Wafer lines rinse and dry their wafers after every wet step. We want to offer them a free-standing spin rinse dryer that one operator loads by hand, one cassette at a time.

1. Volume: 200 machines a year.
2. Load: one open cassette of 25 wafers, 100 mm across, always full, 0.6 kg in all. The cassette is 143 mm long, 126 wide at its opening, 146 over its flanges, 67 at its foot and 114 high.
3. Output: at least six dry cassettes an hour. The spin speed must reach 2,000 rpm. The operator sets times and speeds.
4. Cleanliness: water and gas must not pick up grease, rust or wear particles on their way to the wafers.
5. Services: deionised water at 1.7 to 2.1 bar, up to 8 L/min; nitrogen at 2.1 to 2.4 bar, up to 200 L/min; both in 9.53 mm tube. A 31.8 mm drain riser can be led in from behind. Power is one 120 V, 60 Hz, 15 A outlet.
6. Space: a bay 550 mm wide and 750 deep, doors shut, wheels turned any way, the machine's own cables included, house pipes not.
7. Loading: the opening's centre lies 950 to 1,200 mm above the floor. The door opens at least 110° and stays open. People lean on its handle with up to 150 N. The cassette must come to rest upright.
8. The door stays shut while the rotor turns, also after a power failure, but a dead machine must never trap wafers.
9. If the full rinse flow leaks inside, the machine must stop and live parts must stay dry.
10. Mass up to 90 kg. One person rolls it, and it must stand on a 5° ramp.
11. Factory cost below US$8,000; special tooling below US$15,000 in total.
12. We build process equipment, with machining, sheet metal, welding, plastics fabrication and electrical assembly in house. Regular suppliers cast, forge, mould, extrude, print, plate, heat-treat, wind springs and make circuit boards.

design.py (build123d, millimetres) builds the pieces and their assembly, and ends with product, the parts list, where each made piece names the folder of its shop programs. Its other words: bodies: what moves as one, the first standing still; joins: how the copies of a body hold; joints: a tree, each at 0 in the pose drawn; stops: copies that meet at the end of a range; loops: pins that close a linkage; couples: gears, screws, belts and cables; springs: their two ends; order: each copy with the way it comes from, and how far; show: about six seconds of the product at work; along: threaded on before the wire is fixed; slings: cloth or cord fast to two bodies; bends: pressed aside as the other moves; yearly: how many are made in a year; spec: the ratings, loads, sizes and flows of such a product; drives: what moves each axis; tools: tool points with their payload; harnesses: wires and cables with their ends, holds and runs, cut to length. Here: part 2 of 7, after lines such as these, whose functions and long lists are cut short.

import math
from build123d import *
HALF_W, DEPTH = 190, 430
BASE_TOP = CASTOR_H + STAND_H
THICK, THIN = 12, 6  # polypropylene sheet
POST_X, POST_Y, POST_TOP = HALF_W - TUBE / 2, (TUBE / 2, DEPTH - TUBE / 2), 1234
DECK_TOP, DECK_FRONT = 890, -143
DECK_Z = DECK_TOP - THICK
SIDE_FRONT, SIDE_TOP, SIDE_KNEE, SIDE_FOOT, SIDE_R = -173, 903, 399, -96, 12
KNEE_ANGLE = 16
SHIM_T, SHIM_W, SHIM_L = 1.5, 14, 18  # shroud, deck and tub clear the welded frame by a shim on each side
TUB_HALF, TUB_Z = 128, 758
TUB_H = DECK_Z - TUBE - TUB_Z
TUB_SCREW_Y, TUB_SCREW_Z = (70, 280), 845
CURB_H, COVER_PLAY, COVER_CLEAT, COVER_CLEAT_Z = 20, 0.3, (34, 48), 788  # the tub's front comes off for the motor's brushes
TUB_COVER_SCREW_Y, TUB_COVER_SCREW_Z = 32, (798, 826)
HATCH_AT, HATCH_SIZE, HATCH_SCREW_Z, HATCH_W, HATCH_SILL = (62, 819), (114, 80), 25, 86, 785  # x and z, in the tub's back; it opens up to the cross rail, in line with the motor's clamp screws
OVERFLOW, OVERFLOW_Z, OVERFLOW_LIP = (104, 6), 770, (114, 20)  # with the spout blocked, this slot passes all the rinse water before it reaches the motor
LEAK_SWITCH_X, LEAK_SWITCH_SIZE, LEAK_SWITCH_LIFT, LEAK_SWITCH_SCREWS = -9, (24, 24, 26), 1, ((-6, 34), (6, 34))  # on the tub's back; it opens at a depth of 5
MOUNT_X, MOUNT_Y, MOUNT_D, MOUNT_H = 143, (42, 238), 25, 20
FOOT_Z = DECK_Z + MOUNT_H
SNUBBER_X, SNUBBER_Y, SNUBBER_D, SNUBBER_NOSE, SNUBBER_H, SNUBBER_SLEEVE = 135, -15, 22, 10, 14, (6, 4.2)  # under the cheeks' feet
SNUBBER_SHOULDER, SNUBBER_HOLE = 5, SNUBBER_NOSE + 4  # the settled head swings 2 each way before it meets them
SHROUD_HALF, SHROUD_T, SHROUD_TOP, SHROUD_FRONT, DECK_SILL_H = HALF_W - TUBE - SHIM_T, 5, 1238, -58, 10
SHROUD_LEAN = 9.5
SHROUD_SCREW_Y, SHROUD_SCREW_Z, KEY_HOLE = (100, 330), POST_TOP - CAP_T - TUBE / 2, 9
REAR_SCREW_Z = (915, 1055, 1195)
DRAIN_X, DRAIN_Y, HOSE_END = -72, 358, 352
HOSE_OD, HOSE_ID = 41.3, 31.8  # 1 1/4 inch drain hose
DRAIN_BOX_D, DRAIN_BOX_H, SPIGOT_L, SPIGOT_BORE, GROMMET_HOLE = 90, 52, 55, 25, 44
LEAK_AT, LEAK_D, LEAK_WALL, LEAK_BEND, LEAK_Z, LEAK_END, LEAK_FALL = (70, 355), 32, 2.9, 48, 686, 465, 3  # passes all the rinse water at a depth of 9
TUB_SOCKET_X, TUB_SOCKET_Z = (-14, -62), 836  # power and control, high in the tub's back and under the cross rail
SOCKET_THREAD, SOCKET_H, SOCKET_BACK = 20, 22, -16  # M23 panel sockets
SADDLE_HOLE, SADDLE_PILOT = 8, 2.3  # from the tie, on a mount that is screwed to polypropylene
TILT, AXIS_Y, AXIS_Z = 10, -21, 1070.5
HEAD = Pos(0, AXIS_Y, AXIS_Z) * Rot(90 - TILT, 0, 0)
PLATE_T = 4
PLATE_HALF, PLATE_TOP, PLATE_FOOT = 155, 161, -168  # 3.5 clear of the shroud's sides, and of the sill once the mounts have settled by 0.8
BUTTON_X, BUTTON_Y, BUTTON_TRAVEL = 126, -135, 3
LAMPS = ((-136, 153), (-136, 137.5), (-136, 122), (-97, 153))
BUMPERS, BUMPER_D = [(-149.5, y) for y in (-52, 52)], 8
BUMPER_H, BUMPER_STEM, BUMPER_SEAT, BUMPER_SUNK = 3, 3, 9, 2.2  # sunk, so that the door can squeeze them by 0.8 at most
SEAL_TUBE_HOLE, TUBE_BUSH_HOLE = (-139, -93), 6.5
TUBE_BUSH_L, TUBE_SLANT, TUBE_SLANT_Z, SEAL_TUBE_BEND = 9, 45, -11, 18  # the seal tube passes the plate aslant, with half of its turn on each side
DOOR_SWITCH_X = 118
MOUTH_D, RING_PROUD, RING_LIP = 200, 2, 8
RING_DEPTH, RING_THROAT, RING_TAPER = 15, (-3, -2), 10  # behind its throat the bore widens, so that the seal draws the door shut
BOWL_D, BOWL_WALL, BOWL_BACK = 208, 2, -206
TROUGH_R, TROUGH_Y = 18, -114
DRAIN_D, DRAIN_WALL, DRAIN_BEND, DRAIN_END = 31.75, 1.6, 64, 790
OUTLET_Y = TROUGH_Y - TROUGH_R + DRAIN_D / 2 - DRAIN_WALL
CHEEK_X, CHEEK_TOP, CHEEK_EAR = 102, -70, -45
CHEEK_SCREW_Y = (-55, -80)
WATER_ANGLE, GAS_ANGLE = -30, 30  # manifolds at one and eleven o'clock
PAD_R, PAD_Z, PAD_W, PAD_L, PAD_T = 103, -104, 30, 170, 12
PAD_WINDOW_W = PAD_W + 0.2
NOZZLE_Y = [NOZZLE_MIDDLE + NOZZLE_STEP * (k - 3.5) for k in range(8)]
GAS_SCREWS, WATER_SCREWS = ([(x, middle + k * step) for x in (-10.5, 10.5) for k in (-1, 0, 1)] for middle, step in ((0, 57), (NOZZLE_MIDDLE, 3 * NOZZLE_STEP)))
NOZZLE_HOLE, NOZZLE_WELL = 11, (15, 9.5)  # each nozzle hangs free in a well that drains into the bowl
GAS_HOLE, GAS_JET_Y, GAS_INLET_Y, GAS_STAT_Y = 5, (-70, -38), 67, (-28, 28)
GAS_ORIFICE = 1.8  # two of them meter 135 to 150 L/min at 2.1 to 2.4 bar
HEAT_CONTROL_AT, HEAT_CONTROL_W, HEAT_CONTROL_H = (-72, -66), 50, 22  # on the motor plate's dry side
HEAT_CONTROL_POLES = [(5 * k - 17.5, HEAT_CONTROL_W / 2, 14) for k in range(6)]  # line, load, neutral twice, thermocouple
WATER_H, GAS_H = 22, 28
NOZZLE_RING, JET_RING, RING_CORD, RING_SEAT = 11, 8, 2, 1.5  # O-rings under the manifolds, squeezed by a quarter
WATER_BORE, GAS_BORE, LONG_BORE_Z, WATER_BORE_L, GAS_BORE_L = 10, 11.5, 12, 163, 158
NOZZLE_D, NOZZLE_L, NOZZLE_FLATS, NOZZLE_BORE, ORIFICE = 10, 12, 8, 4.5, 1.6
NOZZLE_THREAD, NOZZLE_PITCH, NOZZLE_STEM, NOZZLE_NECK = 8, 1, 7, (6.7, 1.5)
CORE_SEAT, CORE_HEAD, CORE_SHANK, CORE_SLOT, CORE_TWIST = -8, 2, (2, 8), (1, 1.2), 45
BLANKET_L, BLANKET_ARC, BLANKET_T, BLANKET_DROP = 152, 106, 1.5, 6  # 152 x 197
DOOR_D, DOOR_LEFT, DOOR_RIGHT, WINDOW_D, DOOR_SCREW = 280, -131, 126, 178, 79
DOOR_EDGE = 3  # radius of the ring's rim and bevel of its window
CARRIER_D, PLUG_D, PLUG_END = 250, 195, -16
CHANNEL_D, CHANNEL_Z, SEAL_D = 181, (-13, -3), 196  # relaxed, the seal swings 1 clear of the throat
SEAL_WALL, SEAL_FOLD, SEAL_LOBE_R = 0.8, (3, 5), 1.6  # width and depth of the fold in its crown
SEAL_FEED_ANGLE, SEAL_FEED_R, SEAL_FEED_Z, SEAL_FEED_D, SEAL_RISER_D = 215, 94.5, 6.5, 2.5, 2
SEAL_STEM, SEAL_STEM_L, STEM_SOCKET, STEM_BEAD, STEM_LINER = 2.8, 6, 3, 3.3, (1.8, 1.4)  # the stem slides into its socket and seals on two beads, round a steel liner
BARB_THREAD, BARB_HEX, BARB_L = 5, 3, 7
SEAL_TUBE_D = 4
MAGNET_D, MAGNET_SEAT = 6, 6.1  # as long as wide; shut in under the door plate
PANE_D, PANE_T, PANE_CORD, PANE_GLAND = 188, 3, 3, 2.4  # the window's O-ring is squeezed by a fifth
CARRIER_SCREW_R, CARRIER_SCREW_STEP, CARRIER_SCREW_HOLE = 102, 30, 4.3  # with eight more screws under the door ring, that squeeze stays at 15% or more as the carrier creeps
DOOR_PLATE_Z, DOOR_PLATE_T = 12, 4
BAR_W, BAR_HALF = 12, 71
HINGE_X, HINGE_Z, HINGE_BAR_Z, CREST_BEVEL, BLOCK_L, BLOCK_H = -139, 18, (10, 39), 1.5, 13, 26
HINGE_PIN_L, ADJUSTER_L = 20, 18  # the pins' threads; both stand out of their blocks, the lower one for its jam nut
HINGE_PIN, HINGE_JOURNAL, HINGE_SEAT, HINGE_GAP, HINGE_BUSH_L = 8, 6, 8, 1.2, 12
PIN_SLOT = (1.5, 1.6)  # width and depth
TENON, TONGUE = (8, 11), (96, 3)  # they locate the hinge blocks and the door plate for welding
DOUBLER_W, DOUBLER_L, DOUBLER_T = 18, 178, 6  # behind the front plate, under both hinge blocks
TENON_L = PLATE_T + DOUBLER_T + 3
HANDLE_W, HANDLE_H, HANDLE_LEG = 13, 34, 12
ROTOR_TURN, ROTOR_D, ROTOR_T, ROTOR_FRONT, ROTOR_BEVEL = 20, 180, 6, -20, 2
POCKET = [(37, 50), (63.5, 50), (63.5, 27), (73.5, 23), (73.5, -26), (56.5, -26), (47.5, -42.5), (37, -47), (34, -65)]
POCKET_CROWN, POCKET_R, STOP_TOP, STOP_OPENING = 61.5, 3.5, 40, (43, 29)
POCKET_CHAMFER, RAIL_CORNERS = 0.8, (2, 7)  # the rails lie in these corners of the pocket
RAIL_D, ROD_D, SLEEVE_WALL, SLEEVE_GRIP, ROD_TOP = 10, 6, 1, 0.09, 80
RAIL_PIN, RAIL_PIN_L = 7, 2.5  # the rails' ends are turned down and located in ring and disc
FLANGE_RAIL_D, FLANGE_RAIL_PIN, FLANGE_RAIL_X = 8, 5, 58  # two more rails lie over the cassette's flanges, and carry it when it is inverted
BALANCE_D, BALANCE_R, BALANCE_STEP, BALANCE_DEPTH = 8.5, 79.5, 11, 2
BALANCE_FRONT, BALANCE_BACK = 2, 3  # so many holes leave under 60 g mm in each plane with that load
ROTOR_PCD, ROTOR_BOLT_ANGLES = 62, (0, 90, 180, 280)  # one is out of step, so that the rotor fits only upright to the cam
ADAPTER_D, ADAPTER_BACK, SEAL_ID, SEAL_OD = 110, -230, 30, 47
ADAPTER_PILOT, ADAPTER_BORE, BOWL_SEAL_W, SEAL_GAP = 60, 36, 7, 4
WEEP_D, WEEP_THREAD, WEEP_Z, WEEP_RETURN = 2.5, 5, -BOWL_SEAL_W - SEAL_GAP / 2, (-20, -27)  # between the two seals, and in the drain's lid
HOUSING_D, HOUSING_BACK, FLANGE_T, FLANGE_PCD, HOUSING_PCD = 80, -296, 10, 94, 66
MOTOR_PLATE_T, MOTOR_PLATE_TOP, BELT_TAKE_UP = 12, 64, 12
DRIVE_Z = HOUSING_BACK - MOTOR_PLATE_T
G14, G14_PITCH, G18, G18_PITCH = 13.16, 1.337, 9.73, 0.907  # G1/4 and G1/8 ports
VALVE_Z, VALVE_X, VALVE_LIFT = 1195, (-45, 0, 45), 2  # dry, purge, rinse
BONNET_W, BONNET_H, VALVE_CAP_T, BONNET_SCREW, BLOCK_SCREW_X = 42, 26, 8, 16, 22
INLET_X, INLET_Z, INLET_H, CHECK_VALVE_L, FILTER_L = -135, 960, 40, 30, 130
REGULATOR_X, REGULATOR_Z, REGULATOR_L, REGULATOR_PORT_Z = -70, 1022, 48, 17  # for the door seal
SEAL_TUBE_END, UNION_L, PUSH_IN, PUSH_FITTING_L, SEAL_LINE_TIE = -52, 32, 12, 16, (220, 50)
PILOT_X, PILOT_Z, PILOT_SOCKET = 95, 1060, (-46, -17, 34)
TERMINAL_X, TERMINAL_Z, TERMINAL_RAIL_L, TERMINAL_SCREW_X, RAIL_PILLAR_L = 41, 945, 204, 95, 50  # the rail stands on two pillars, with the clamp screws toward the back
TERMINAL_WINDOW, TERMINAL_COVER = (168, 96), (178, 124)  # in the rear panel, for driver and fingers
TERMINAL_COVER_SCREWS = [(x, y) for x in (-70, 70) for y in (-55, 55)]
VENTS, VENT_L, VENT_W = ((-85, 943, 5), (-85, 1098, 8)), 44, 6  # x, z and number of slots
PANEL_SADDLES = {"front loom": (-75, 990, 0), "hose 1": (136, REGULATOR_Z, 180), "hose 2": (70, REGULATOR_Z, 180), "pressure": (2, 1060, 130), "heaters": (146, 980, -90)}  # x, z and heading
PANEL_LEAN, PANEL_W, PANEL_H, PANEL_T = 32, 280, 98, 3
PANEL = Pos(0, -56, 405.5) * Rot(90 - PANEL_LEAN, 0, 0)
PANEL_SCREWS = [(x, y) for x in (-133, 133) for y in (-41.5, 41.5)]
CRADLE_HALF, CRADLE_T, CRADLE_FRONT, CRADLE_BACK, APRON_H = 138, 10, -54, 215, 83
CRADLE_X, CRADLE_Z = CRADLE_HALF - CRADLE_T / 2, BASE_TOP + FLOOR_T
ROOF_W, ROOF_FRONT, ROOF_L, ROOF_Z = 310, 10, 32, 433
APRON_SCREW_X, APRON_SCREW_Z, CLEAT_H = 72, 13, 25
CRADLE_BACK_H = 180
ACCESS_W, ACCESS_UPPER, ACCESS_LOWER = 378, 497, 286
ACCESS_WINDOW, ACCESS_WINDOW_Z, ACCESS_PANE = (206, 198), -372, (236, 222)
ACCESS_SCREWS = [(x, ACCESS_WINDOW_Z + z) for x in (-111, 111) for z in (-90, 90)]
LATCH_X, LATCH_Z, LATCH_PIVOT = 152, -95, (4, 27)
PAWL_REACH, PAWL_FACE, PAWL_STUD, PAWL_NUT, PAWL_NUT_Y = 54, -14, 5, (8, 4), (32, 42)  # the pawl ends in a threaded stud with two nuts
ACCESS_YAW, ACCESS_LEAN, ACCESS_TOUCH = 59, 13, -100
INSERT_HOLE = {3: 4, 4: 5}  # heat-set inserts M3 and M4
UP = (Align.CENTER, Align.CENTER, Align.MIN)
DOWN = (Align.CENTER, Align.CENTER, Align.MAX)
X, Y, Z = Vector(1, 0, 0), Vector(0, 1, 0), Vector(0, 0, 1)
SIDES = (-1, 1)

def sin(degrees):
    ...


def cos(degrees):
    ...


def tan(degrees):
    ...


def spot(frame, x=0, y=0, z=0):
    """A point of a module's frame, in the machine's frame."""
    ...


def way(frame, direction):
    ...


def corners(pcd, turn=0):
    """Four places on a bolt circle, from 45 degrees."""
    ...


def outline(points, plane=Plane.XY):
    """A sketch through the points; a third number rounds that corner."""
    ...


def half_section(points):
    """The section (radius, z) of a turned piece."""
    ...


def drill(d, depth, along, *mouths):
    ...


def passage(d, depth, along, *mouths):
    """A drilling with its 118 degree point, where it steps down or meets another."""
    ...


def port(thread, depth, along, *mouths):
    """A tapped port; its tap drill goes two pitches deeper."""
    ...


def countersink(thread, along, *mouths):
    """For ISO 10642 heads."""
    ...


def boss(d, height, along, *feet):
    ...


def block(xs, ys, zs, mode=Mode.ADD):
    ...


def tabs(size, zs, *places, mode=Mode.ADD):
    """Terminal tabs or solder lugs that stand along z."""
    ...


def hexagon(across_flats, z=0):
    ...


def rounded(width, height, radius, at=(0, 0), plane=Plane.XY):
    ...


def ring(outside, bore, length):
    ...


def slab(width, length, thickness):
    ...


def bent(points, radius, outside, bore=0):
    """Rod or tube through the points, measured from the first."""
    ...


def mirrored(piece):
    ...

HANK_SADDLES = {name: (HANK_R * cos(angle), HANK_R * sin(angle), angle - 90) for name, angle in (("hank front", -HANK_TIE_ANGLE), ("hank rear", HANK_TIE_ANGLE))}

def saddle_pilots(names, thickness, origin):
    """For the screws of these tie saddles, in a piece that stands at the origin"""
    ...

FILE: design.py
HATCH_SCREWS = [(a * (HATCH_SIZE[0] / 2 - THIN), b * HATCH_SCREW_Z) for a in SIDES for b in SIDES]
LEAK_PATH = [(*LEAK_AT, TUB_Z + THIN), (*LEAK_AT, LEAK_Z), (LEAK_AT[0], LEAK_END, LEAK_Z - (LEAK_END - LEAK_AT[1]) * tan(LEAK_FALL))]


def make_tub_end():
    x, z = HATCH_AT[0], HATCH_AT[1] - TUB_Z
    with BuildPart() as wall:
        Box(2 * (TUB_HALF - THIN), THIN, TUB_H, align=UP)
        extrude(rounded(HATCH_W, TUB_H, 8, (x, HATCH_SILL - TUB_Z + TUB_H / 2), Plane.XZ), THIN, both=True, mode=Mode.SUBTRACT)
        with BuildSketch(Plane.XZ):
            with Locations((x, OVERFLOW_Z + OVERFLOW[1] / 2 - TUB_Z)):
                SlotOverall(*OVERFLOW)
        extrude(amount=THIN, both=True, mode=Mode.SUBTRACT)
        drill(SADDLE_PILOT, THIN, Y, *[(LEAK_SWITCH_X + u, -THIN / 2, THIN + LEAK_SWITCH_LIFT + v) for u, v in LEAK_SWITCH_SCREWS])
        drill(INSERT_HOLE[4], THIN, Y, *[(x + u, -THIN / 2, z + v) for u, v in HATCH_SCREWS])
        drill(SOCKET_THREAD + 0.5, THIN, Y, *[(u, -THIN / 2, TUB_SOCKET_Z - TUB_Z) for u in TUB_SOCKET_X])
    return wall.part


def screwed_cover(size, screws):
    with BuildPart() as part:
        extrude(rounded(*size, THIN), THIN)
        drill(4.5, THIN, Z, *[(x, y, 0) for x, y in screws])
    return part.part


def make_belt_hatch():
    return screwed_cover(HATCH_SIZE, HATCH_SCREWS)


def make_terminal_cover():
    return screwed_cover(TERMINAL_COVER, TERMINAL_COVER_SCREWS)


def make_tub_cover():
    return slab(2 * (TUB_HALF - THIN - COVER_PLAY), THIN, TUB_H - 1)


def make_tub_cleat():
    with BuildPart() as cleat:
        block((-THICK / 2, THICK / 2), (0, COVER_CLEAT[0]), (0, COVER_CLEAT[1]))
        drill(4, THICK, X, *[(-THICK / 2, TUB_COVER_SCREW_Y - THIN, z - COVER_CLEAT_Z) for z in TUB_COVER_SCREW_Z])
    return cleat.part


def make_tub_curb():
    return slab(2 * (TUB_HALF - THIN), THIN, CURB_H)


def make_overflow_lip():
    """Throws the overflow clear of the shelf, behind the stand"""
    return slab(*OVERFLOW_LIP, THIN)


def make_leak_switch():
    """A float in a guard that is open below; origin at the foot of its back"""
    width, height, depth = LEAK_SWITCH_SIZE
    with BuildPart() as switch:
        block((-width / 2, width / 2), (0, height), (0, depth))
        fillet(switch.edges().filter_by(Axis.Y).group_by(Axis.Z)[-1], 8)
        block((-width / 2, width / 2), (0, LEAK_SWITCH_SCREWS[0][1] + 5), (0, 1.5))
        drill(width - 4, 2, Y, (0, 0, depth / 2))
        drill(3.2, 1.5, Z, *[(x, y, 0) for x, y in LEAK_SWITCH_SCREWS])
    return switch.part


def make_leak_spout():
    """Leads what leaks into the tub out behind the stand, apart from the bowl's wet gas"""
    return bent(LEAK_PATH, LEAK_BEND, LEAK_D, LEAK_D - 2 * LEAK_WALL)


def make_shim():
    with BuildPart() as shim:
        block((-SHIM_W / 2, SHIM_L - SHIM_W / 2), (-SHIM_W / 2, SHIM_W / 2), (0, SHIM_T))
        block((-SHIM_W / 2, 0), (-2.1, 2.1), (0, SHIM_T), Mode.SUBTRACT)
        drill(4.2, SHIM_T, Z, (0, 0, 0))
    return shim.part


def make_tub_side():
    with BuildPart() as side:
        block((-THIN / 2, THIN / 2), (0, DEPTH), (0, TUB_H))
        drill(4.5, THIN, X, *[(-THIN / 2, TUB_COVER_SCREW_Y, z - TUB_Z) for z in TUB_COVER_SCREW_Z])
        drill(4.5, THIN, X, *[(-THIN / 2, y, TUB_SCREW_Z - TUB_Z) for y in TUB_SCREW_Y])
    return side.part


def make_tub_floor():
    with BuildPart() as floor:
        block((THIN - TUB_HALF, TUB_HALF - THIN), (THIN, DEPTH - THIN), (0, THIN))
        drill(32, THIN, Z, (DRAIN_X, DRAIN_Y, 0))
        drill(LEAK_D, THIN, Z, (*LEAK_AT, 0))
    return floor.part


def make_shroud_side():
    high = SHROUD_TOP - DECK_TOP
    with BuildPart() as side:
        extrude(outline([(SHROUD_FRONT, 0), (DEPTH, 0), (DEPTH, high), (SHROUD_FRONT + high * tan(SHROUD_LEAN), high)], Plane.YZ), SHROUD_T / 2, both=True)
        drill(INSERT_HOLE[4], SHROUD_T, X, *[(-SHROUD_T / 2, y, SHROUD_SCREW_Z - DECK_TOP) for y in SHROUD_SCREW_Y])
    return side.part


def make_shroud_top():
    with BuildPart() as top:
        block((SHROUD_T - SHROUD_HALF, SHROUD_HALF - SHROUD_T), (SHROUD_FRONT + (SHROUD_TOP - DECK_TOP) * tan(SHROUD_LEAN), DEPTH), (0, THIN))
    return top.part


UNIT_SCREWS = [(x + s * apart, z) for x, z, apart in ((0, VALVE_Z, BLOCK_SCREW_X), (INLET_X, INLET_Z - 11, 15), (PILOT_X, PILOT_Z, 45), (TERMINAL_X, TERMINAL_Z, TERMINAL_SCREW_X),
                                                       (REGULATOR_X, REGULATOR_Z, 16)) for s in SIDES]


def make_rear_panel():
    with BuildPart() as panel:
        block((-HALF_W, HALF_W), (0, THICK), (0, SHROUD_TOP - DECK_Z))
        drill(4.5, THICK, Y, *[(s * POST_X, 0, z - DECK_Z) for s in SIDES for z in REAR_SCREW_Z])
        drill(5.5, THICK, Y, *[(x, 0, z - DECK_Z) for x, z in UNIT_SCREWS])
        extrude(rounded(*TERMINAL_WINDOW, 8, (TERMINAL_X, TERMINAL_Z - DECK_Z), Plane.XZ), -THICK, mode=Mode.SUBTRACT)
        drill(INSERT_HOLE[4], THICK, Y, *[(TERMINAL_X + x, 0, TERMINAL_Z + z - DECK_Z) for x, z in TERMINAL_COVER_SCREWS])
        saddle_pilots(PANEL_SADDLES, THICK, (0, DEPTH, DECK_Z))
        drill(24, THICK, Y, (VALVE_X[2], 0, VALVE_Z - DECK_Z), (INLET_X, 0, INLET_Z - DECK_Z))
        with BuildSketch(Plane.XZ):  # vents for the motor's and the blankets' heat
            for x, z, count in VENTS:
                with Locations((x, z - DECK_Z)):
                    with GridLocations(0, 14, 1, count):
                        SlotOverall(VENT_L, VENT_W)
        extrude(amount=-THICK, mode=Mode.SUBTRACT)
    return panel.part


def make_cradle_side():
    """Origin on the floor under the posts' front face; its slanted edge takes the controller's panel."""
    low, high = (spot(PANEL, 0, s * PANEL_H / 2, -PANEL_T) for s in SIDES)
    roof = ROOF_Z - CRADLE_Z
    shoulder = high.Y + (high.Z - ROOF_Z) / tan(PANEL_LEAN)
    throat = low.Z - (CRADLE_FRONT - low.Y) * tan(PANEL_LEAN)
    edge = [(CRADLE_FRONT, 0), (CRADLE_BACK, 0), (CRADLE_BACK, CRADLE_BACK_H), (ROOF_FRONT + ROOF_L, roof), (shoulder, roof, 4), (high.Y, high.Z - CRADLE_Z), (low.Y, low.Z - CRADLE_Z), (CRADLE_FRONT, throat - CRADLE_Z, 4)]
    with BuildPart() as side:
        extrude(outline(edge, Plane.YZ), CRADLE_T / 2, both=True)
        drill(INSERT_HOLE[3], 12, way(PANEL, -Z), *[spot(PANEL, 0, y, -PANEL_T) - Z * CRADLE_Z for _, y in PANEL_SCREWS[:2]])
        saddle_pilots(HANK_SADDLES, 8, (-CRADLE_X, 0, CRADLE_Z))
    return side.part


def make_cradle_apron():
    screws = [(s * APRON_SCREW_X, 0, APRON_SCREW_Z) for s in SIDES]
    with BuildPart() as apron:
        block((CRADLE_T - CRADLE_HALF, CRADLE_HALF - CRADLE_T), (0, THICK), (0, APRON_H))
        drill(4.5, THICK, Y, *screws)
        countersink(4, Y, *screws)
    return apron.part


def make_cradle_rest():
    return slab(2 * (CRADLE_HALF - CRADLE_T), 20, THICK)


def make_cradle_roof():
    return slab(ROOF_W, ROOF_L, THICK)


def make_cradle_cleat():
    with BuildPart() as cleat:
        block((-100, 100), (0, THICK), (0, CLEAT_H))
        drill(4, THICK, Y, *[(s * APRON_SCREW_X, 0, APRON_SCREW_Z) for s in SIDES])
    return cleat.part


# ---------------------------------------------------------------- access door

ACCESS_FOOT = Vector(0, ACCESS_LOWER * sin(KNEE_ANGLE), -ACCESS_UPPER - ACCESS_LOWER * cos(KNEE_ANGLE))
ACCESS_TURN = Rot(0, 0, ACCESS_YAW) * Rot(-ACCESS_LEAN, 0, 0)
ACCESS_REST = Vector(HALF_W + THICK, SIDE_FRONT, 0) - spot(ACCESS_TURN, ACCESS_TOUCH, THICK, 0)
ACCESS = Pos(ACCESS_REST.X, ACCESS_REST.Y, -spot(ACCESS_TURN, *ACCESS_FOOT).Z) * ACCESS_TURN
ACCESS_FITTED = Pos(0, DECK_FRONT - THICK, BASE_TOP - ACCESS_FOOT.Z)


def make_access_door():
    _, y, z = ACCESS_FOOT
    inner_knee = -ACCESS_UPPER + THICK * tan(KNEE_ANGLE / 2)
    section = [(0, 0), (0, -ACCESS_UPPER, 2 * THICK), (y, z), (y + THICK * cos(KNEE_ANGLE), z + THICK * sin(KNEE_ANGLE)), (THICK, inner_knee, THICK), (THICK, 0)]
    with BuildPart() as door:
        extrude(outline(section, Plane.YZ), ACCESS_W / 2, both=True)
        extrude(rounded(*ACCESS_WINDOW, 3, (0, ACCESS_WINDOW_Z), Plane.XZ), -THICK, mode=Mode.SUBTRACT)
        for s in SIDES:
            block((s * LATCH_X - 14, s * LATCH_X + 14), (0, THICK), (LATCH_Z - 34, LATCH_Z + 36), Mode.SUBTRACT)
        drill(4, 9.3, -Y, *[(x, THICK, z) for x, z in ACCESS_SCREWS])
    return door.part


def make_access_pane():
    with BuildPart() as pane:
        extrude(rounded(*ACCESS_PANE, 4), PANE_T)
        drill(4.5, PANE_T, Z, *[(x, z - ACCESS_WINDOW_Z, 0) for x, z in ACCESS_SCREWS])
    return pane.part


def make_latch_housing():
    """Flush lever latch; origin in the middle of its flange, on the door's face."""
    y, z = LATCH_PIVOT
    with BuildPart() as housing:
        extrude(rounded(36, 74, 2, (0, 1), Plane.XZ), 1.5)
        block((-14, 14), (0, THICK + 4), (-34, 36))
        block((-14.5, 14.5), (THICK, THICK + 2), (-20, 0))  # barbs
        block((-11, 11), (-1.5, THICK + 2), (-31, 34), Mode.SUBTRACT)
        block((-11, 11), (0, THICK + 4), (-2, 36), Mode.SUBTRACT)
        block((-9, 9), (0, THICK + 2), (-30, -22))  # trigger
        boss(3, 22, X, (-11, y, z))
    return housing.part


def make_latch_lever():
    """Lever and pawl, open; origin on the pivot."""
    root, stud_z = PAWL_NUT_Y[0], PAWL_FACE - PAWL_STUD / 2
    with BuildPart() as lever:
        extrude(outline([(-48, 4), (4, 4, 3.9), (4, -9), (-48, -9)], Plane.YZ), 10.5, both=True)
        block((-9, 9), (-48, -6), (-9, 2.5), Mode.SUBTRACT)
        extrude(outline([(-4, -9), (4, -9), (4, PAWL_FACE), (root, PAWL_FACE), (root, -20), (24, -23), (-4, -23, 8)], Plane.YZ), 4, both=True)
        for y in PAWL_NUT_Y:
            extrude(Pos(0, y, stud_z) * Rot(-90, 0, 0) * hexagon(PAWL_NUT[0]), PAWL_NUT[1], dir=Y)
        boss(PAWL_STUD, PAWL_REACH - root - 1, Y, (0, root + 1, stud_z))
        drill(3.1, 21, X, (-10.5, 0, 0))
    return lever.part


# ---------------------------------------------------------------- bowl


def on_bowl(angle):
    """A manifold's frame within the head: z outward from the pad's inner face, y toward the back."""
    return Rot(0, 0, angle) * Pos(0, PAD_R, PAD_Z) * Rot(-90, 0, 0)


WATER, GAS = HEAD * on_bowl(WATER_ANGLE), HEAD * on_bowl(GAS_ANGLE)
HINGE_BLOCKS = [(HINGE_X, s * (BAR_HALF + HINGE_GAP + BLOCK_L / 2)) for s in SIDES]
FEED_WAY = Vector(cos(SEAL_FEED_ANGLE), sin(SEAL_FEED_ANGLE), 0)
FEED_KNEE = FEED_WAY * (CARRIER_D / 2 + 18)
TUBE_WAY = (FEED_KNEE - Vector(SEAL_TUBE_HOLE)).normalized() * sin(TUBE_SLANT) + Z * cos(TUBE_SLANT)


def on_tube_slant(z):
    return Vector(SEAL_TUBE_HOLE) + TUBE_WAY * z / TUBE_WAY.Z


TUBE_START = on_tube_slant(TUBE_SLANT_Z) + Z * (SEAL_TUBE_END - TUBE_SLANT_Z)


def make_front_plate():
    with BuildPart() as plate:
        with BuildSketch():
            with Locations((0, (PLATE_TOP + PLATE_FOOT) / 2)):
                RectangleRounded(2 * PLATE_HALF, PLATE_TOP - PLATE_FOOT, 2)
            Circle(BOWL_D / 2 + BOWL_WALL + 0.1, mode=Mode.SUBTRACT)
            with Locations(*HINGE_BLOCKS):
                RectangleRounded(TENON[0] + 0.2, TENON[1] + 0.2, 2, mode=Mode.SUBTRACT)
        extrude(amount=-PLATE_T)
        drill(22.2, PLATE_T, -Z, *[(s * BUTTON_X, BUTTON_Y, 0) for s in SIDES])
        drill(8.2, PLATE_T, -Z, *[(x, y, 0) for x, y in LAMPS])
        for d, depth in ((BUMPER_STEM, PLATE_T), (BUMPER_SEAT, BUMPER_SUNK)):
            drill(d, depth, -Z, *[(x, y, 0) for x, y in BUMPERS])
        drill(TUBE_BUSH_HOLE, 4 * PLATE_T, -TUBE_WAY, on_tube_slant(PLATE_T))
        drill(8, PLATE_T, -Z, (DOOR_SWITCH_X, 0, 0))
    return plate.part


def make_bowl_ring():
    """The door seal inflates against the taper behind its throat; the shell butts on its back, so that no lap is open to the wafers."""
    r, seat = MOUTH_D / 2, BOWL_D / 2 + BOWL_WALL
    inner, outer = RING_THROAT
    section = [(r + (RING_DEPTH + inner) * tan(RING_TAPER), -RING_DEPTH), (seat, -RING_DEPTH), (seat, 0), (r + RING_LIP, 0), (r + RING_LIP, RING_PROUD),
               (r + 1.5, RING_PROUD), (r, outer), (r, inner)]
    with BuildPart() as part:
        revolve(half_section(section), Axis.Z)
    return part.part


def bowl_angle(half_width):
    """Half of what an opening takes of the bowl's girth, in degrees."""
    return math.degrees(math.asin(2 * half_width / BOWL_D))


def make_bowl_shell():
    """Rolled sheet, open along the bottom for the trough, with a window for each pad that is milled after rolling; origin at its back."""
    r, length, gap = BOWL_D / 2, -BOWL_BACK - RING_DEPTH, bowl_angle(TROUGH_R + BOWL_WALL)
    with BuildPart() as shell:
        add(ring(BOWL_D + 2 * BOWL_WALL, BOWL_D, length))
        extrude(outline([(0, 0), *[(2 * r * sin(s * gap), -2 * r * cos(gap)) for s in SIDES]]), length, dir=Z, mode=Mode.SUBTRACT)
        with BuildSketch(Plane.XY.offset(PAD_Z - BOWL_BACK)):
            for turn in (WATER_ANGLE, GAS_ANGLE):
                Rectangle(PAD_WINDOW_W, BOWL_D, rotation=turn, align=(Align.CENTER, Align.MIN))
        extrude(amount=PAD_L / 2, both=True, mode=Mode.SUBTRACT)
    return shell.part


def make_trough():
    outer = TROUGH_R + BOWL_WALL
    leg = -TROUGH_Y - math.sqrt((BOWL_D / 2) ** 2 - TROUGH_R**2)
    notch = -TROUGH_Y - math.sqrt((BOWL_D / 2 + BOWL_WALL) ** 2 - TROUGH_R**2)
    with BuildPart() as trough:
        with BuildSketch():
            Circle(outer)
            Circle(TROUGH_R, mode=Mode.SUBTRACT)
            Rectangle(2 * outer, outer, align=(Align.CENTER, Align.MIN), mode=Mode.SUBTRACT)
            with GridLocations(TROUGH_R + outer, 0, 2, 1):
                Rectangle(BOWL_WALL, leg, align=(Align.CENTER, Align.MIN))
        extrude(amount=-BOWL_BACK - PLATE_T)
        block((-outer, outer), (notch, leg), (-BOWL_BACK - RING_DEPTH, -BOWL_BACK), Mode.SUBTRACT)  # passes under the bowl ring
    return trough.part


def make_back_wall():
    with BuildPart() as wall:
        with BuildSketch():
            Circle(BOWL_D / 2 + 5)
            with Locations((0, TROUGH_Y)):
                Circle(TROUGH_R + 5)
                Rectangle(2 * CHEEK_X, -TROUGH_Y, align=(Align.CENTER, Align.MIN))
        extrude(amount=-PLATE_T)
        drill(ADAPTER_PILOT, PLATE_T, -Z, (0, 0, 0))
        drill(DRAIN_D - 2 * DRAIN_WALL, PLATE_T, -Z, (0, OUTLET_Y, 0))
    return wall.part


def make_seal_adapter():
    """Holds the bowl seal and the magnetic-fluid seal, and centres the bearing housing"""
    back, land, r, pilot = ADAPTER_BACK - BOWL_BACK, -BOWL_SEAL_W - SEAL_GAP, SEAL_OD / 2, ADAPTER_PILOT / 2
    weep = (0, -ADAPTER_D / 2, WEEP_Z)
    section = [(r + 0.4, 0), (pilot - 0.1, 0), (pilot - 0.1, -PLATE_T), (ADAPTER_D / 2, -PLATE_T), (ADAPTER_D / 2, back), (pilot, back), (pilot, back + 3),
               (r + 0.4, back + 3), (r, back + 4), (r, land), (ADAPTER_BORE / 2, land), (ADAPTER_BORE / 2, -BOWL_SEAL_W), (r, -BOWL_SEAL_W), (r, -1)]
    with BuildPart() as adapter:
        revolve(half_section(section), Axis.Z)
        drill(6, 14, Z, *[(x, y, back) for x, y in corners(FLANGE_PCD)])
        port(WEEP_THREAD, 6, Y, weep)
        passage(WEEP_D, ADAPTER_D / 2, Y, weep)
    return adapter.part


def make_right_cheek():
    """Bent plate from the front plate to the motor plate, with a foot on two mounts; origin under its inner face"""
    def edge(y, z):
        p = spot(HEAD, 0, y, z)
        return p.Y, p.Z - FOOT_Z

    bend = 2 * PLATE_T
    front, back = edge(CHEEK_TOP, -PLATE_T), edge(CHEEK_EAR, DRIVE_Z - 4)
    y0, y1 = front[0] - (front[1] - bend) * tan(TILT), back[0] - (back[1] - bend) * tan(TILT)
    reach = MOUNT_X + MOUNT_D / 2 - CHEEK_X
    with BuildPart() as cheek:
        extrude(outline([(y0, bend), (y1, bend), (*back, 4), edge(CHEEK_EAR, HOUSING_BACK + 12), edge(CHEEK_TOP, HOUSING_BACK + 45), front], Plane.YZ), PLATE_T, dir=X)
        with BuildSketch(Plane.XZ.offset(-y1)):
            with Locations((bend, bend)):
                Circle(bend)
                Circle(PLATE_T, mode=Mode.SUBTRACT)
                Rectangle(bend, bend, align=(Align.MAX, Align.MAX), mode=Mode.INTERSECT)
            with Locations((bend, 0)):
                Rectangle(reach - bend, PLATE_T, align=(Align.MIN, Align.MIN))
        extrude(amount=y1 - y0 - THICK, dir=-Y)
        drill(6.6, PLATE_T, Z, *[(MOUNT_X - CHEEK_X, y, 0) for y in MOUNT_Y])
        drill(SNUBBER_HOLE, PLATE_T, Z, (SNUBBER_X - CHEEK_X, SNUBBER_Y, 0))
        drill(6.6, PLATE_T, X, *[(0, *edge(y, DRIVE_Z + MOTOR_PLATE_T / 2)) for y in CHEEK_SCREW_Y])
        drill(30, PLATE_T, X, (0, 40, 55), (0, 150, 42))  # for the sling
    return cheek.part


def make_left_cheek():
    return mirrored(make_right_cheek())


DRAIN_START = spot(HEAD, 0, OUTLET_Y, BOWL_BACK - PLATE_T)
DRAIN_KNEE = DRAIN_START + way(HEAD, -Z) * 35
DRAIN_PATH = [DRAIN_START, DRAIN_KNEE, (DRAIN_X, DRAIN_Y, DRAIN_KNEE.Z - (DRAIN_Y - DRAIN_KNEE.Y) * tan(TILT)), (DRAIN_X, DRAIN_Y, DRAIN_END)]


def make_drain_tube():
    return bent(DRAIN_PATH, DRAIN_BEND, DRAIN_D, DRAIN_D - 2 * DRAIN_WALL)


def make_drain_box():
    """Its spigot takes the 1 1/4 inch hose"""
    r, spigot, bore = DRAIN_BOX_D / 2, HOSE_ID / 2, SPIGOT_BORE / 2
    section = [(bore, -SPIGOT_L), (spigot - 1, -SPIGOT_L), (spigot, 4 - SPIGOT_L), (spigot, 0), (r, 0), (r, DRAIN_BOX_H), (r - 5, DRAIN_BOX_H), (r - 5, 10), (bore, 5)]
    with BuildPart() as box:
        revolve(half_section(section), Axis.Z)
    return box.part


def make_drain_lid():
    with BuildPart() as lid:
        add(ring(DRAIN_BOX_D, GROMMET_HOLE, THIN))
        drill(WEEP_THREAD, THIN, Z, (*WEEP_RETURN, 0))
    return lid.part


def make_drain_grommet():
    r = GROMMET_HOLE / 2
    with BuildPart() as grommet:
        revolve(half_section([(DRAIN_D / 2, -2), (r + 2, -2), (r + 2, 0), (r, 0), (r, THIN), (r + 4, THIN), (r + 4, THIN + 3), (DRAIN_D / 2, THIN + 3)]), Axis.Z)
    return grommet.part


def make_drain_hose():
    return ring(HOSE_OD, HOSE_ID, TUB_Z - 8 - HOSE_END)


def make_hose_clamp():
    with BuildPart() as clamp:
        add(ring(HOSE_OD + 1.6, HOSE_OD, 12))
        boss(10, 22, X, (-11, HOSE_OD / 2 + 5.2, 6))
    return clamp.part


def pad(hole, places, screws):
    with BuildPart() as part:
        Box(PAD_W, PAD_L, PAD_T, align=UP)
        drill(hole, PAD_T, Z, *[(0, y, 0) for y in places])
        drill(4, 8.5, -Z, *[(x, y, PAD_T) for x, y in screws])
    return part.part


def make_water_pad():
    with BuildPart() as part:
        add(pad(NOZZLE_HOLE, NOZZLE_Y, WATER_SCREWS))
        drill(*NOZZLE_WELL, Z, *[(0, y, 0) for y in NOZZLE_Y])
        drill(NOZZLE_RING + 2 * RING_CORD, RING_SEAT, -Z, *[(0, y, PAD_T) for y in NOZZLE_Y])
    return part.part


def make_gas_pad():
    return pad(GAS_HOLE, GAS_JET_Y, GAS_SCREWS)


def make_water_manifold():
    inlet = (0, PAD_L / 2, LONG_BORE_Z)
    with BuildPart() as manifold:
        Box(PAD_W, PAD_L, WATER_H, align=UP)
        passage(WATER_BORE, WATER_BORE_L, -Y, inlet)
        port(G14, 10, -Y, inlet)
        drill(NOZZLE_THREAD, LONG_BORE_Z, Z, *[(0, y, 0) for y in NOZZLE_Y])
        drill(4.5, WATER_H, Z, *[(x, y, 0) for x, y in WATER_SCREWS])
    return manifold.part


def make_nozzle():
    """Hollow cone, 0.75 L/min at 2 bar; the water swirls in the bore's point, under the core"""
    r, bore, jet, crest = NOZZLE_D / 2, NOZZLE_BORE / 2, ORIFICE / 2, NOZZLE_THREAD / 2
    neck, relief = NOZZLE_NECK[0] / 2, NOZZLE_NECK[1]
    section = [(bore, NOZZLE_STEM), (neck, NOZZLE_STEM), (crest, NOZZLE_STEM - crest + neck), (crest, relief), (neck, relief), (neck, 0), (r, 0), (r, -NOZZLE_L),
               (jet + 2, -NOZZLE_L), (jet, 2 - NOZZLE_L), (jet, CORE_SEAT - (bore - jet) / tan(59)), (bore, CORE_SEAT)]
    with BuildPart() as nozzle:
        revolve(half_section(section), Axis.Z)
        for s in SIDES:
            block((s * NOZZLE_FLATS / 2, s * r), (-r, r), (-NOZZLE_L, 5 - NOZZLE_L), Mode.SUBTRACT)
    return nozzle.part


def make_nozzle_core():
    """Two slanted slots set the water spinning; it is pressed in and drawn out by its shank"""
    (width, depth), r = CORE_SLOT, NOZZLE_BORE / 2
    with BuildPart() as core:
        Cylinder(r + 0.04, CORE_HEAD, align=UP)
        for s in SIDES:
            with BuildSketch(Plane(origin=(s * (r - depth), 0, CORE_HEAD / 2), x_dir=Z, z_dir=s * X)):
                Rectangle(2 * NOZZLE_BORE, width, rotation=CORE_TWIST)
            extrude(amount=r, mode=Mode.SUBTRACT)
        boss(*CORE_SHANK, Z, (0, 0, CORE_HEAD))
    return core.part

def make_gas_manifold():
    """Nitrogen runs along the cartridge heater to two jets"""
    heater = (0, PAD_L / 2, LONG_BORE_Z)
    with BuildPart() as manifold:
        Box(PAD_W, PAD_L, GAS_H, align=UP)
        passage(GAS_BORE, GAS_BORE_L, -Y, heater)
        port(G14, 10, -Y, heater)
        port(G14, 9, -Z, (0, GAS_INLET_Y, GAS_H))
        drill(GAS_ORIFICE, LONG_BORE_Z, Z, *[(0, y, 0) for y in GAS_JET_Y])
        drill(JET_RING + 2 * RING_CORD, RING_SEAT, Z, *[(0, y, 0) for y in GAS_JET_Y])
        drill(4.5, GAS_H, Z, *[(x, y, 0) for x, y in GAS_SCREWS])
        drill(4, 5.5, -Z, *[(0, y, GAS_H) for y in GAS_STAT_Y])
    return manifold.part


def make_gas_heater():
    with BuildPart() as heater:
        extrude(hexagon(17), 7)
        Cylinder(G14 / 2, 8, align=DOWN)
        Cylinder(4.75, 140, align=DOWN)
        boss(9.5, 8, Z, (0, 0, 7))
    return heater.part


def make_gas_thermostat():
    with BuildPart() as stat:
        Cylinder(8, 12, align=UP)
        Cylinder(2, 4, align=DOWN)
        tabs((0.8, 4.8), (12, 19), (0, -5), (0, 5))
    return stat.part


def make_heat_control():
    with BuildPart() as module:
        extrude(rounded(HEAT_CONTROL_W, HEAT_CONTROL_W, 3), HEAT_CONTROL_H)
        drill(5.3, HEAT_CONTROL_H, Z, (0, 0, 0))
        drill(2.4, 8, -Y, *HEAT_CONTROL_POLES)
    return module.part


def make_blanket():
    """Silicone heater with two thermostats moulded on; its middle lies on +x."""
    r = BOWL_D / 2 + BOWL_WALL
    with BuildPart() as blanket:
        with BuildSketch(Plane.XZ.rotated((0, 0, -BLANKET_ARC / 2))):
            with Locations((r + BLANKET_T / 2, 0)):
                Rectangle(BLANKET_T, BLANKET_L)
        revolve(axis=Axis.Z, revolution_arc=BLANKET_ARC)
        boss(18, 10, X, *[(r + 0.5, 0, s * 30) for s in SIDES])
        block((r + 0.5, r + 5), (-7, 7), (-BLANKET_L / 2, 16 - BLANKET_L / 2))  # the leads leave this patch
    return blanket.part


def make_mount_stud_plate():
    with BuildPart() as plate:
        Cylinder(MOUNT_D / 2 - 0.3, 2, align=UP)
        Cylinder(3, 18, align=DOWN)
    return plate.part


def make_mount_rubber():
    with BuildPart() as rubber:
        boss(MOUNT_D, MOUNT_H - 4, Z, (0, 0, 2))
        drill(9.4, 7, -Z, (0, 0, MOUNT_H))
    return rubber.part


def make_mount_nut_plate():
    with BuildPart() as plate:
        boss(MOUNT_D - 0.6, 2, -Z, (0, 0, MOUNT_H))
        boss(9.4, 7, -Z, (0, 0, MOUNT_H))
        drill(6, 6, -Z, (0, 0, MOUNT_H))
    return plate.part


def make_snubber():
    """Its shoulder and its nose catch the head before the front plate meets sill or shroud"""
    with BuildPart() as snubber:
        Cylinder(SNUBBER_D / 2, SNUBBER_SHOULDER, align=UP)
        Cylinder(SNUBBER_NOSE / 2, SNUBBER_H, align=UP)
        chamfer(snubber.edges().sort_by(Axis.Z)[-1], 1)
        drill(SNUBBER_SLEEVE[0], SNUBBER_H, Z, (0, 0, 0))
    return snubber.part


def make_button_body():
    with BuildPart() as body:
        revolve(half_section([(0, -30), (10, -30), (10, -16), (11, -16), (11, 0), (12.5, 0), (12.5, 6, 1.5), (10, 6), (10, -1), (0, -1)]), Axis.Z)
        tabs((0.5, 2.8), (-37, -30), (-5.5, 0), (0, 0), (5.5, 0))  # common, make, break
    return body.part


def make_button_cap():
    with BuildPart() as cap:
        revolve(half_section([(0, BUTTON_TRAVEL - 1), (9.9, BUTTON_TRAVEL - 1), (9.9, 8, 1.5), (0, 8)]), Axis.Z)
    return cap.part


def make_lamp_bezel():
    with BuildPart() as bezel:
        revolve(half_section([(0, -18), (4, -18), (4, 0), (5, 0), (5, 1), (4.5, 1.5), (0, 1.5)]), Axis.Z)
        tabs((0.4, 2), (-23, -18), (-2, 0), (2, 0))
    return bezel.part


def make_lamp_lens():
    with BuildPart() as lens:
        revolve(half_section([(0, 1.5), (4.2, 1.5), (4.2, 8, 3.5), (0, 8)]), Axis.Z)
    return lens.part


def make_bumper():
    r, stem, grip = BUMPER_D / 2, BUMPER_STEM / 2, BUMPER_SUNK - PLATE_T
    with BuildPart() as bumper:
        revolve(half_section([(0, BUMPER_H), (r, BUMPER_H, 1), (r, 0), (stem, 0), (stem, grip), (stem + 0.5, grip), (1, grip - 3), (0, grip - 3)]), Axis.Z)
    return bumper.part


def make_tube_bush():
    """The seal tube slides out through it as the door opens."""
    return ring(TUBE_BUSH_HOLE + 0.08, SEAL_TUBE_D + 0.8, TUBE_BUSH_L)


def make_door_switch():
    with BuildPart() as switch:
        Cylinder(4, 32, align=DOWN)
        extrude(hexagon(11, -PLATE_T), -3)
    return switch.part


# ---------------------------------------------------------------- door

DOOR_SCREWS = [(a * DOOR_SCREW, b * DOOR_SCREW) for a in SIDES for b in SIDES]
CARRIER_SCREWS = [place for k in (1, 2) for place in corners(2 * CARRIER_SCREW_R, k * CARRIER_SCREW_STEP)]
HANDLE_SCREWS = [(DOOR_RIGHT + HANDLE_W / 2, s * (BAR_HALF - HANDLE_LEG / 2)) for s in SIDES]


def make_door_ring():
    r = WINDOW_D / 2
    screws = [(x, y, THICK) for x, y in DOOR_SCREWS]
    with BuildPart() as part:
        revolve(half_section([(r, 0), (DOOR_D / 2, 0), (DOOR_D / 2, THICK, DOOR_EDGE), (r + DOOR_EDGE, THICK), (r, THICK - DOOR_EDGE)]), Axis.Z)
        block((DOOR_LEFT, DOOR_RIGHT - 0.3), (-DOOR_D, DOOR_D), (0, THICK), Mode.INTERSECT)
        drill(4.5, THICK, -Z, *screws)
        countersink(4, -Z, *screws)
    return part.part


def make_door_plate():
    left, right = HINGE_X + BAR_W / 2, DOOR_RIGHT + HANDLE_W
    sunk = [(x, y, DOOR_PLATE_T) for x, y in CARRIER_SCREWS]
    with BuildPart() as plate:
        with BuildSketch():
            Circle(CARRIER_D / 2)
            with Locations(((left + right) / 2, 0)):
                Rectangle(right - left, 2 * BAR_HALF)
            with Locations((left, 0)):
                Rectangle(2 * TONGUE[1], TONGUE[0])
            Circle(WINDOW_D / 2, mode=Mode.SUBTRACT)
        extrude(amount=DOOR_PLATE_T)
        drill(4.5, DOOR_PLATE_T, Z, *[(x, y, 0) for x, y in DOOR_SCREWS + HANDLE_SCREWS])
        drill(CARRIER_SCREW_HOLE, DOOR_PLATE_T, -Z, *sunk)
        countersink(4, -Z, *sunk)
    return plate.part


def make_seal_carrier():
    """The plug that enters the bowl ring, with the seal's channel and the window's seat"""
    bore, plug, root, seat = WINDOW_D / 2 - 2, PLUG_D / 2, CHANNEL_D / 2, DOOR_PLATE_Z - PANE_T - 0.3
    gland, floor = WINDOW_D / 2 + PANE_CORD, DOOR_PLATE_Z - PANE_T - PANE_GLAND
    z0, z1 = CHANNEL_Z
    section = [(bore, PLUG_END), (plug - 1, PLUG_END), (plug, PLUG_END + 1), (plug, z0), (root, z0), (root, z1), (plug, z1), (plug, RING_PROUD), (CARRIER_D / 2, RING_PROUD),
               (CARRIER_D / 2, DOOR_PLATE_Z), (PANE_D / 2 + 0.3, DOOR_PLATE_Z), (PANE_D / 2 + 0.3, seat), (gland, seat), (gland, floor), (bore, floor)]
    mouth = FEED_WAY * CARRIER_D / 2 + Z * SEAL_FEED_Z
    with BuildPart() as carrier:
        revolve(half_section(section), Axis.Z)
        passage(SEAL_FEED_D, CARRIER_D / 2 - SEAL_FEED_R - 0.5, -FEED_WAY, mouth)
        port(BARB_THREAD, 8, -FEED_WAY, mouth)
        passage(STEM_SOCKET, z1 + SEAL_STEM_L + 0.5 - PLUG_END, Z, FEED_WAY * SEAL_FEED_R + Z * PLUG_END)
        passage(SEAL_RISER_D, SEAL_FEED_Z + 0.2 - PLUG_END, Z, FEED_WAY * SEAL_FEED_R + Z * PLUG_END)
        drill(MAGNET_SEAT, MAGNET_SEAT, -Z, (DOOR_SWITCH_X, 0, DOOR_PLATE_Z))
        drill(INSERT_HOLE[4], DOOR_PLATE_Z, Z, *[(x, y, 0) for x, y in DOOR_SCREWS + CARRIER_SCREWS])
    return carrier.part


def make_door_seal():
    """Hollow ring, relaxed; its stem lies on +x. The fold rolls out and meets the bowl ring at 0.35 bar; at 1 bar it presses with 600 N,
    and holds the door with 210 N or more against the bowl's 94 N"""
    z0, z1 = CHANNEL_Z
    width, depth = SEAL_FOLD

    def section(inset):
        crown, flank = SEAL_D / 2 - inset, (z0 + z1 - width) / 2 - inset
        half = [(CHANNEL_D / 2 + inset, z0 + inset, 1.2 - inset), (crown, z0 + inset, SEAL_LOBE_R - inset), (crown, flank, SEAL_LOBE_R - inset), (crown - depth, flank, 1.4 + inset)]
        return half_section(half + [(r, z0 + z1 - z, corner) for r, z, corner in half[::-1]])

    r = SEAL_STEM / 2
    beads = [point for z in (2, 4) for point in ((r, z - 0.4), (STEM_BEAD / 2, z - 0.15), (STEM_BEAD / 2, z + 0.15), (r, z + 0.7))]
    with BuildPart() as stem:
        revolve(half_section([(0, -SEAL_WALL), (r, -SEAL_WALL), *beads, (r, SEAL_STEM_L - 1), (r - 0.25, SEAL_STEM_L), (0, SEAL_STEM_L)]), Axis.Z)
    with BuildPart() as seal:
        revolve(section(0), Axis.Z)
        with Locations((SEAL_FEED_R, 0, z1)):
            add(stem.part)
        revolve(section(SEAL_WALL), Axis.Z, mode=Mode.SUBTRACT)
        drill(STEM_LINER[0], SEAL_STEM_L + 1, -Z, (SEAL_FEED_R, 0, z1 + SEAL_STEM_L))
    return seal.part


def make_stem_liner():
    """Moulded into the seal's stem"""
    return ring(*STEM_LINER, SEAL_STEM_L + SEAL_WALL)


def make_seal_tube():
    lift = Z * SEAL_FEED_Z
    return bent([TUBE_START, on_tube_slant(TUBE_SLANT_Z), on_tube_slant(SEAL_FEED_Z), FEED_KNEE + lift, FEED_WAY * (CARRIER_D / 2 + BARB_HEX) + lift], SEAL_TUBE_BEND, SEAL_TUBE_D, 2.4)


def make_window():
    with BuildPart() as window:
        Cylinder(PANE_D / 2, PANE_T, align=UP)
    return window.part


def make_seal_barb():
    """Drawn at the tube's bore, without the ridge that stretches it"""
    with BuildPart() as barb:
        Cylinder(BARB_THREAD / 2, 4, align=DOWN)
        extrude(hexagon(7), BARB_HEX)
        Cylinder(1.24, BARB_HEX + BARB_L, align=UP)
        drill(1.8, BARB_HEX + BARB_L + 4, Z, (0, 0, -4))
    return barb.part


def make_hinge_bar():
    """Origin in the middle of the hinge axis; as the door opens wide, its crest's bevel meets the bumpers and then lands flat on the front plate."""
    low, high = (z - HINGE_Z for z in HINGE_BAR_Z)
    level = BLOCK_H - HINGE_Z
    with BuildPart() as bar:
        extrude(outline([(-BAR_HALF, low), (BAR_HALF, low), (BAR_HALF, level), (BAR_HALF - 3, high), (3 - BAR_HALF, high), (-BAR_HALF, level)], Plane.YZ), BAR_W / 2, both=True)
        chamfer(bar.edges().filter_by(Axis.Y).group_by(Axis.Z)[-1], CREST_BEVEL)
        for s in SIDES:
            drill(HINGE_SEAT, HINGE_BUSH_L + 3, -s * Y, (0, s * BAR_HALF, 0))
        with BuildSketch(Plane.YZ.offset(BAR_W / 2)):
            with Locations((0, DOOR_PLATE_Z + DOOR_PLATE_T / 2 - HINGE_Z)):
                SlotCenterToCenter(TONGUE[0], DOOR_PLATE_T + 0.3)
        extrude(amount=-TONGUE[1] - 0.5, mode=Mode.SUBTRACT)
    return bar.part


def make_hinge_block():
    with BuildPart() as lug:
        Box(BAR_W, BLOCK_L, BLOCK_H, align=UP)
        fillet(lug.edges().filter_by(Axis.Y).group_by(Axis.Z)[-1], 2)
        drill(HINGE_PIN, BLOCK_L, Y, (0, -BLOCK_L / 2, HINGE_Z))
        extrude(rounded(*TENON, 2), -TENON_L)  # fillet-welded all round behind the doubler, throat 2
    return lug.part


def make_hinge_doubler():
    """Takes the 24 N m that each block prises with when 150 N push on the open door's handle"""
    with BuildPart() as doubler:
        with BuildSketch():
            RectangleRounded(DOUBLER_W, DOUBLER_L, 4)
            with Locations(*[(0, y) for _, y in HINGE_BLOCKS]):
                RectangleRounded(TENON[0] + 0.2, TENON[1] + 0.2, 2, mode=Mode.SUBTRACT)
            with Locations(*[(x - HINGE_X, y) for x, y in BUMPERS]):
                Circle(BUMPER_STEM, mode=Mode.SUBTRACT)
        extrude(amount=-DOUBLER_T)
    return doubler.part


def make_hinge_bush():
    bore, seat = HINGE_JOURNAL / 2, HINGE_SEAT / 2 + 0.02
    with BuildPart() as bush:
        revolve(half_section([(bore, 1), (5.5, 1), (5.5, 0), (seat, 0), (seat, 1 - HINGE_BUSH_L), (seat - 0.3, -HINGE_BUSH_L), (bore, -HINGE_BUSH_L)]), Axis.Z)
    return bush.part


def hinge_pin(length):
    """Threaded, with a slot and a plain journal; origin on the shoulder that carries the bush. In condition H900 it bears 150 N on the open door's handle."""
    r, journal, tip = HINGE_PIN / 2, HINGE_JOURNAL / 2 - 0.04, HINGE_BUSH_L + 2
    width, depth = PIN_SLOT
    with BuildPart() as pin:
        revolve(half_section([(0, tip), (journal - 0.5, tip), (journal, tip - 1), (journal, 0), (r, 0), (r, 0.8 - length), (r - 0.8, -length), (0, -length)]), Axis.Z)
        block((-r, r), (-width / 2, width / 2), (-length, depth - length), Mode.SUBTRACT)
    return pin.part


def make_hinge_pin():
    return hinge_pin(HINGE_PIN_L)


def make_adjusting_pin():
    """The lower pin sets the door's height, so that the relaxed seal clears the bowl ring all round."""
    return hinge_pin(ADJUSTER_L)


def make_door_handle():
    gap = BAR_HALF - HANDLE_LEG
    right = [(gap, HANDLE_H - 10, 6), (gap, 0), (BAR_HALF, 0), (BAR_HALF, THICK), (BAR_HALF - 3, HANDLE_H, 3)]
    with BuildPart() as handle:
        extrude(outline(right + [(-p[0], *p[1:]) for p in right[::-1]], Plane.YZ), HANDLE_W / 2, both=True)
        drill(4, 12, Z, *[(0, y, 0) for _, y in HANDLE_SCREWS])
    return handle.part


# ---------------------------------------------------------------- rotor


def pocket():
    """The end view of a cassette for 100 mm wafers, with room for the wafers' crown."""
    points = POCKET + [(-x, y) for x, y in POCKET[::-1]]
    with BuildSketch(mode=Mode.PRIVATE) as sketch:
        with BuildLine():
            Polyline(*points)
            ThreePointArc(points[-1], (0, POCKET_CROWN), points[0])
        make_face()
        fillet(sketch.vertices(), POCKET_R)
    return sketch.sketch


def rail_place(k):
    """The middle of a rail that touches both faces at this corner of the pocket."""
    corner = Vector(POCKET[k])
    a, b = ((Vector(POCKET[k + s]) - corner).normalized() for s in SIDES)
    return corner + (a + b) * RAIL_D / 2 / a.cross(b).length


RAILS = [(s * rail_place(k).X, rail_place(k).Y) for s in SIDES for k in RAIL_CORNERS]
FLANGE_RAILS = [(s * FLANGE_RAIL_X, POCKET[0][1] + FLANGE_RAIL_D / 2) for s in SIDES]
ROTOR_BOLTS = [(ROTOR_PCD / 2 * cos(a), ROTOR_PCD / 2 * sin(a)) for a in ROTOR_BOLT_ANGLES]


def balance_holes(count):
    """Opposite the retaining rod, under the cassette's foot."""
    turns = [BALANCE_STEP * (k - (count - 1) / 2) for k in range(count)]
    return [(BALANCE_R * sin(a), -BALANCE_R * cos(a), 0) for a in turns]


def make_rotor_front_ring():
    with BuildPart() as part:
        Cylinder(ROTOR_D / 2, ROTOR_T, align=UP)
        chamfer(part.edges().sort_by(Axis.Z)[-1], ROTOR_BEVEL)
        extrude(pocket(), ROTOR_T, dir=Z, mode=Mode.SUBTRACT)
        chamfer([edge for face in part.faces().filter_by(Axis.Z) for edge in face.inner_wires()[0].edges()], POCKET_CHAMFER)
        drill(RAIL_PIN, RAIL_PIN_L + 0.5, Z, *[(x, y, 0) for x, y in RAILS])
        drill(FLANGE_RAIL_PIN, RAIL_PIN_L + 0.5, Z, *[(x, y, 0) for x, y in FLANGE_RAILS])
        drill(BALANCE_D, BALANCE_DEPTH, Z, *balance_holes(BALANCE_FRONT))
    return part.part
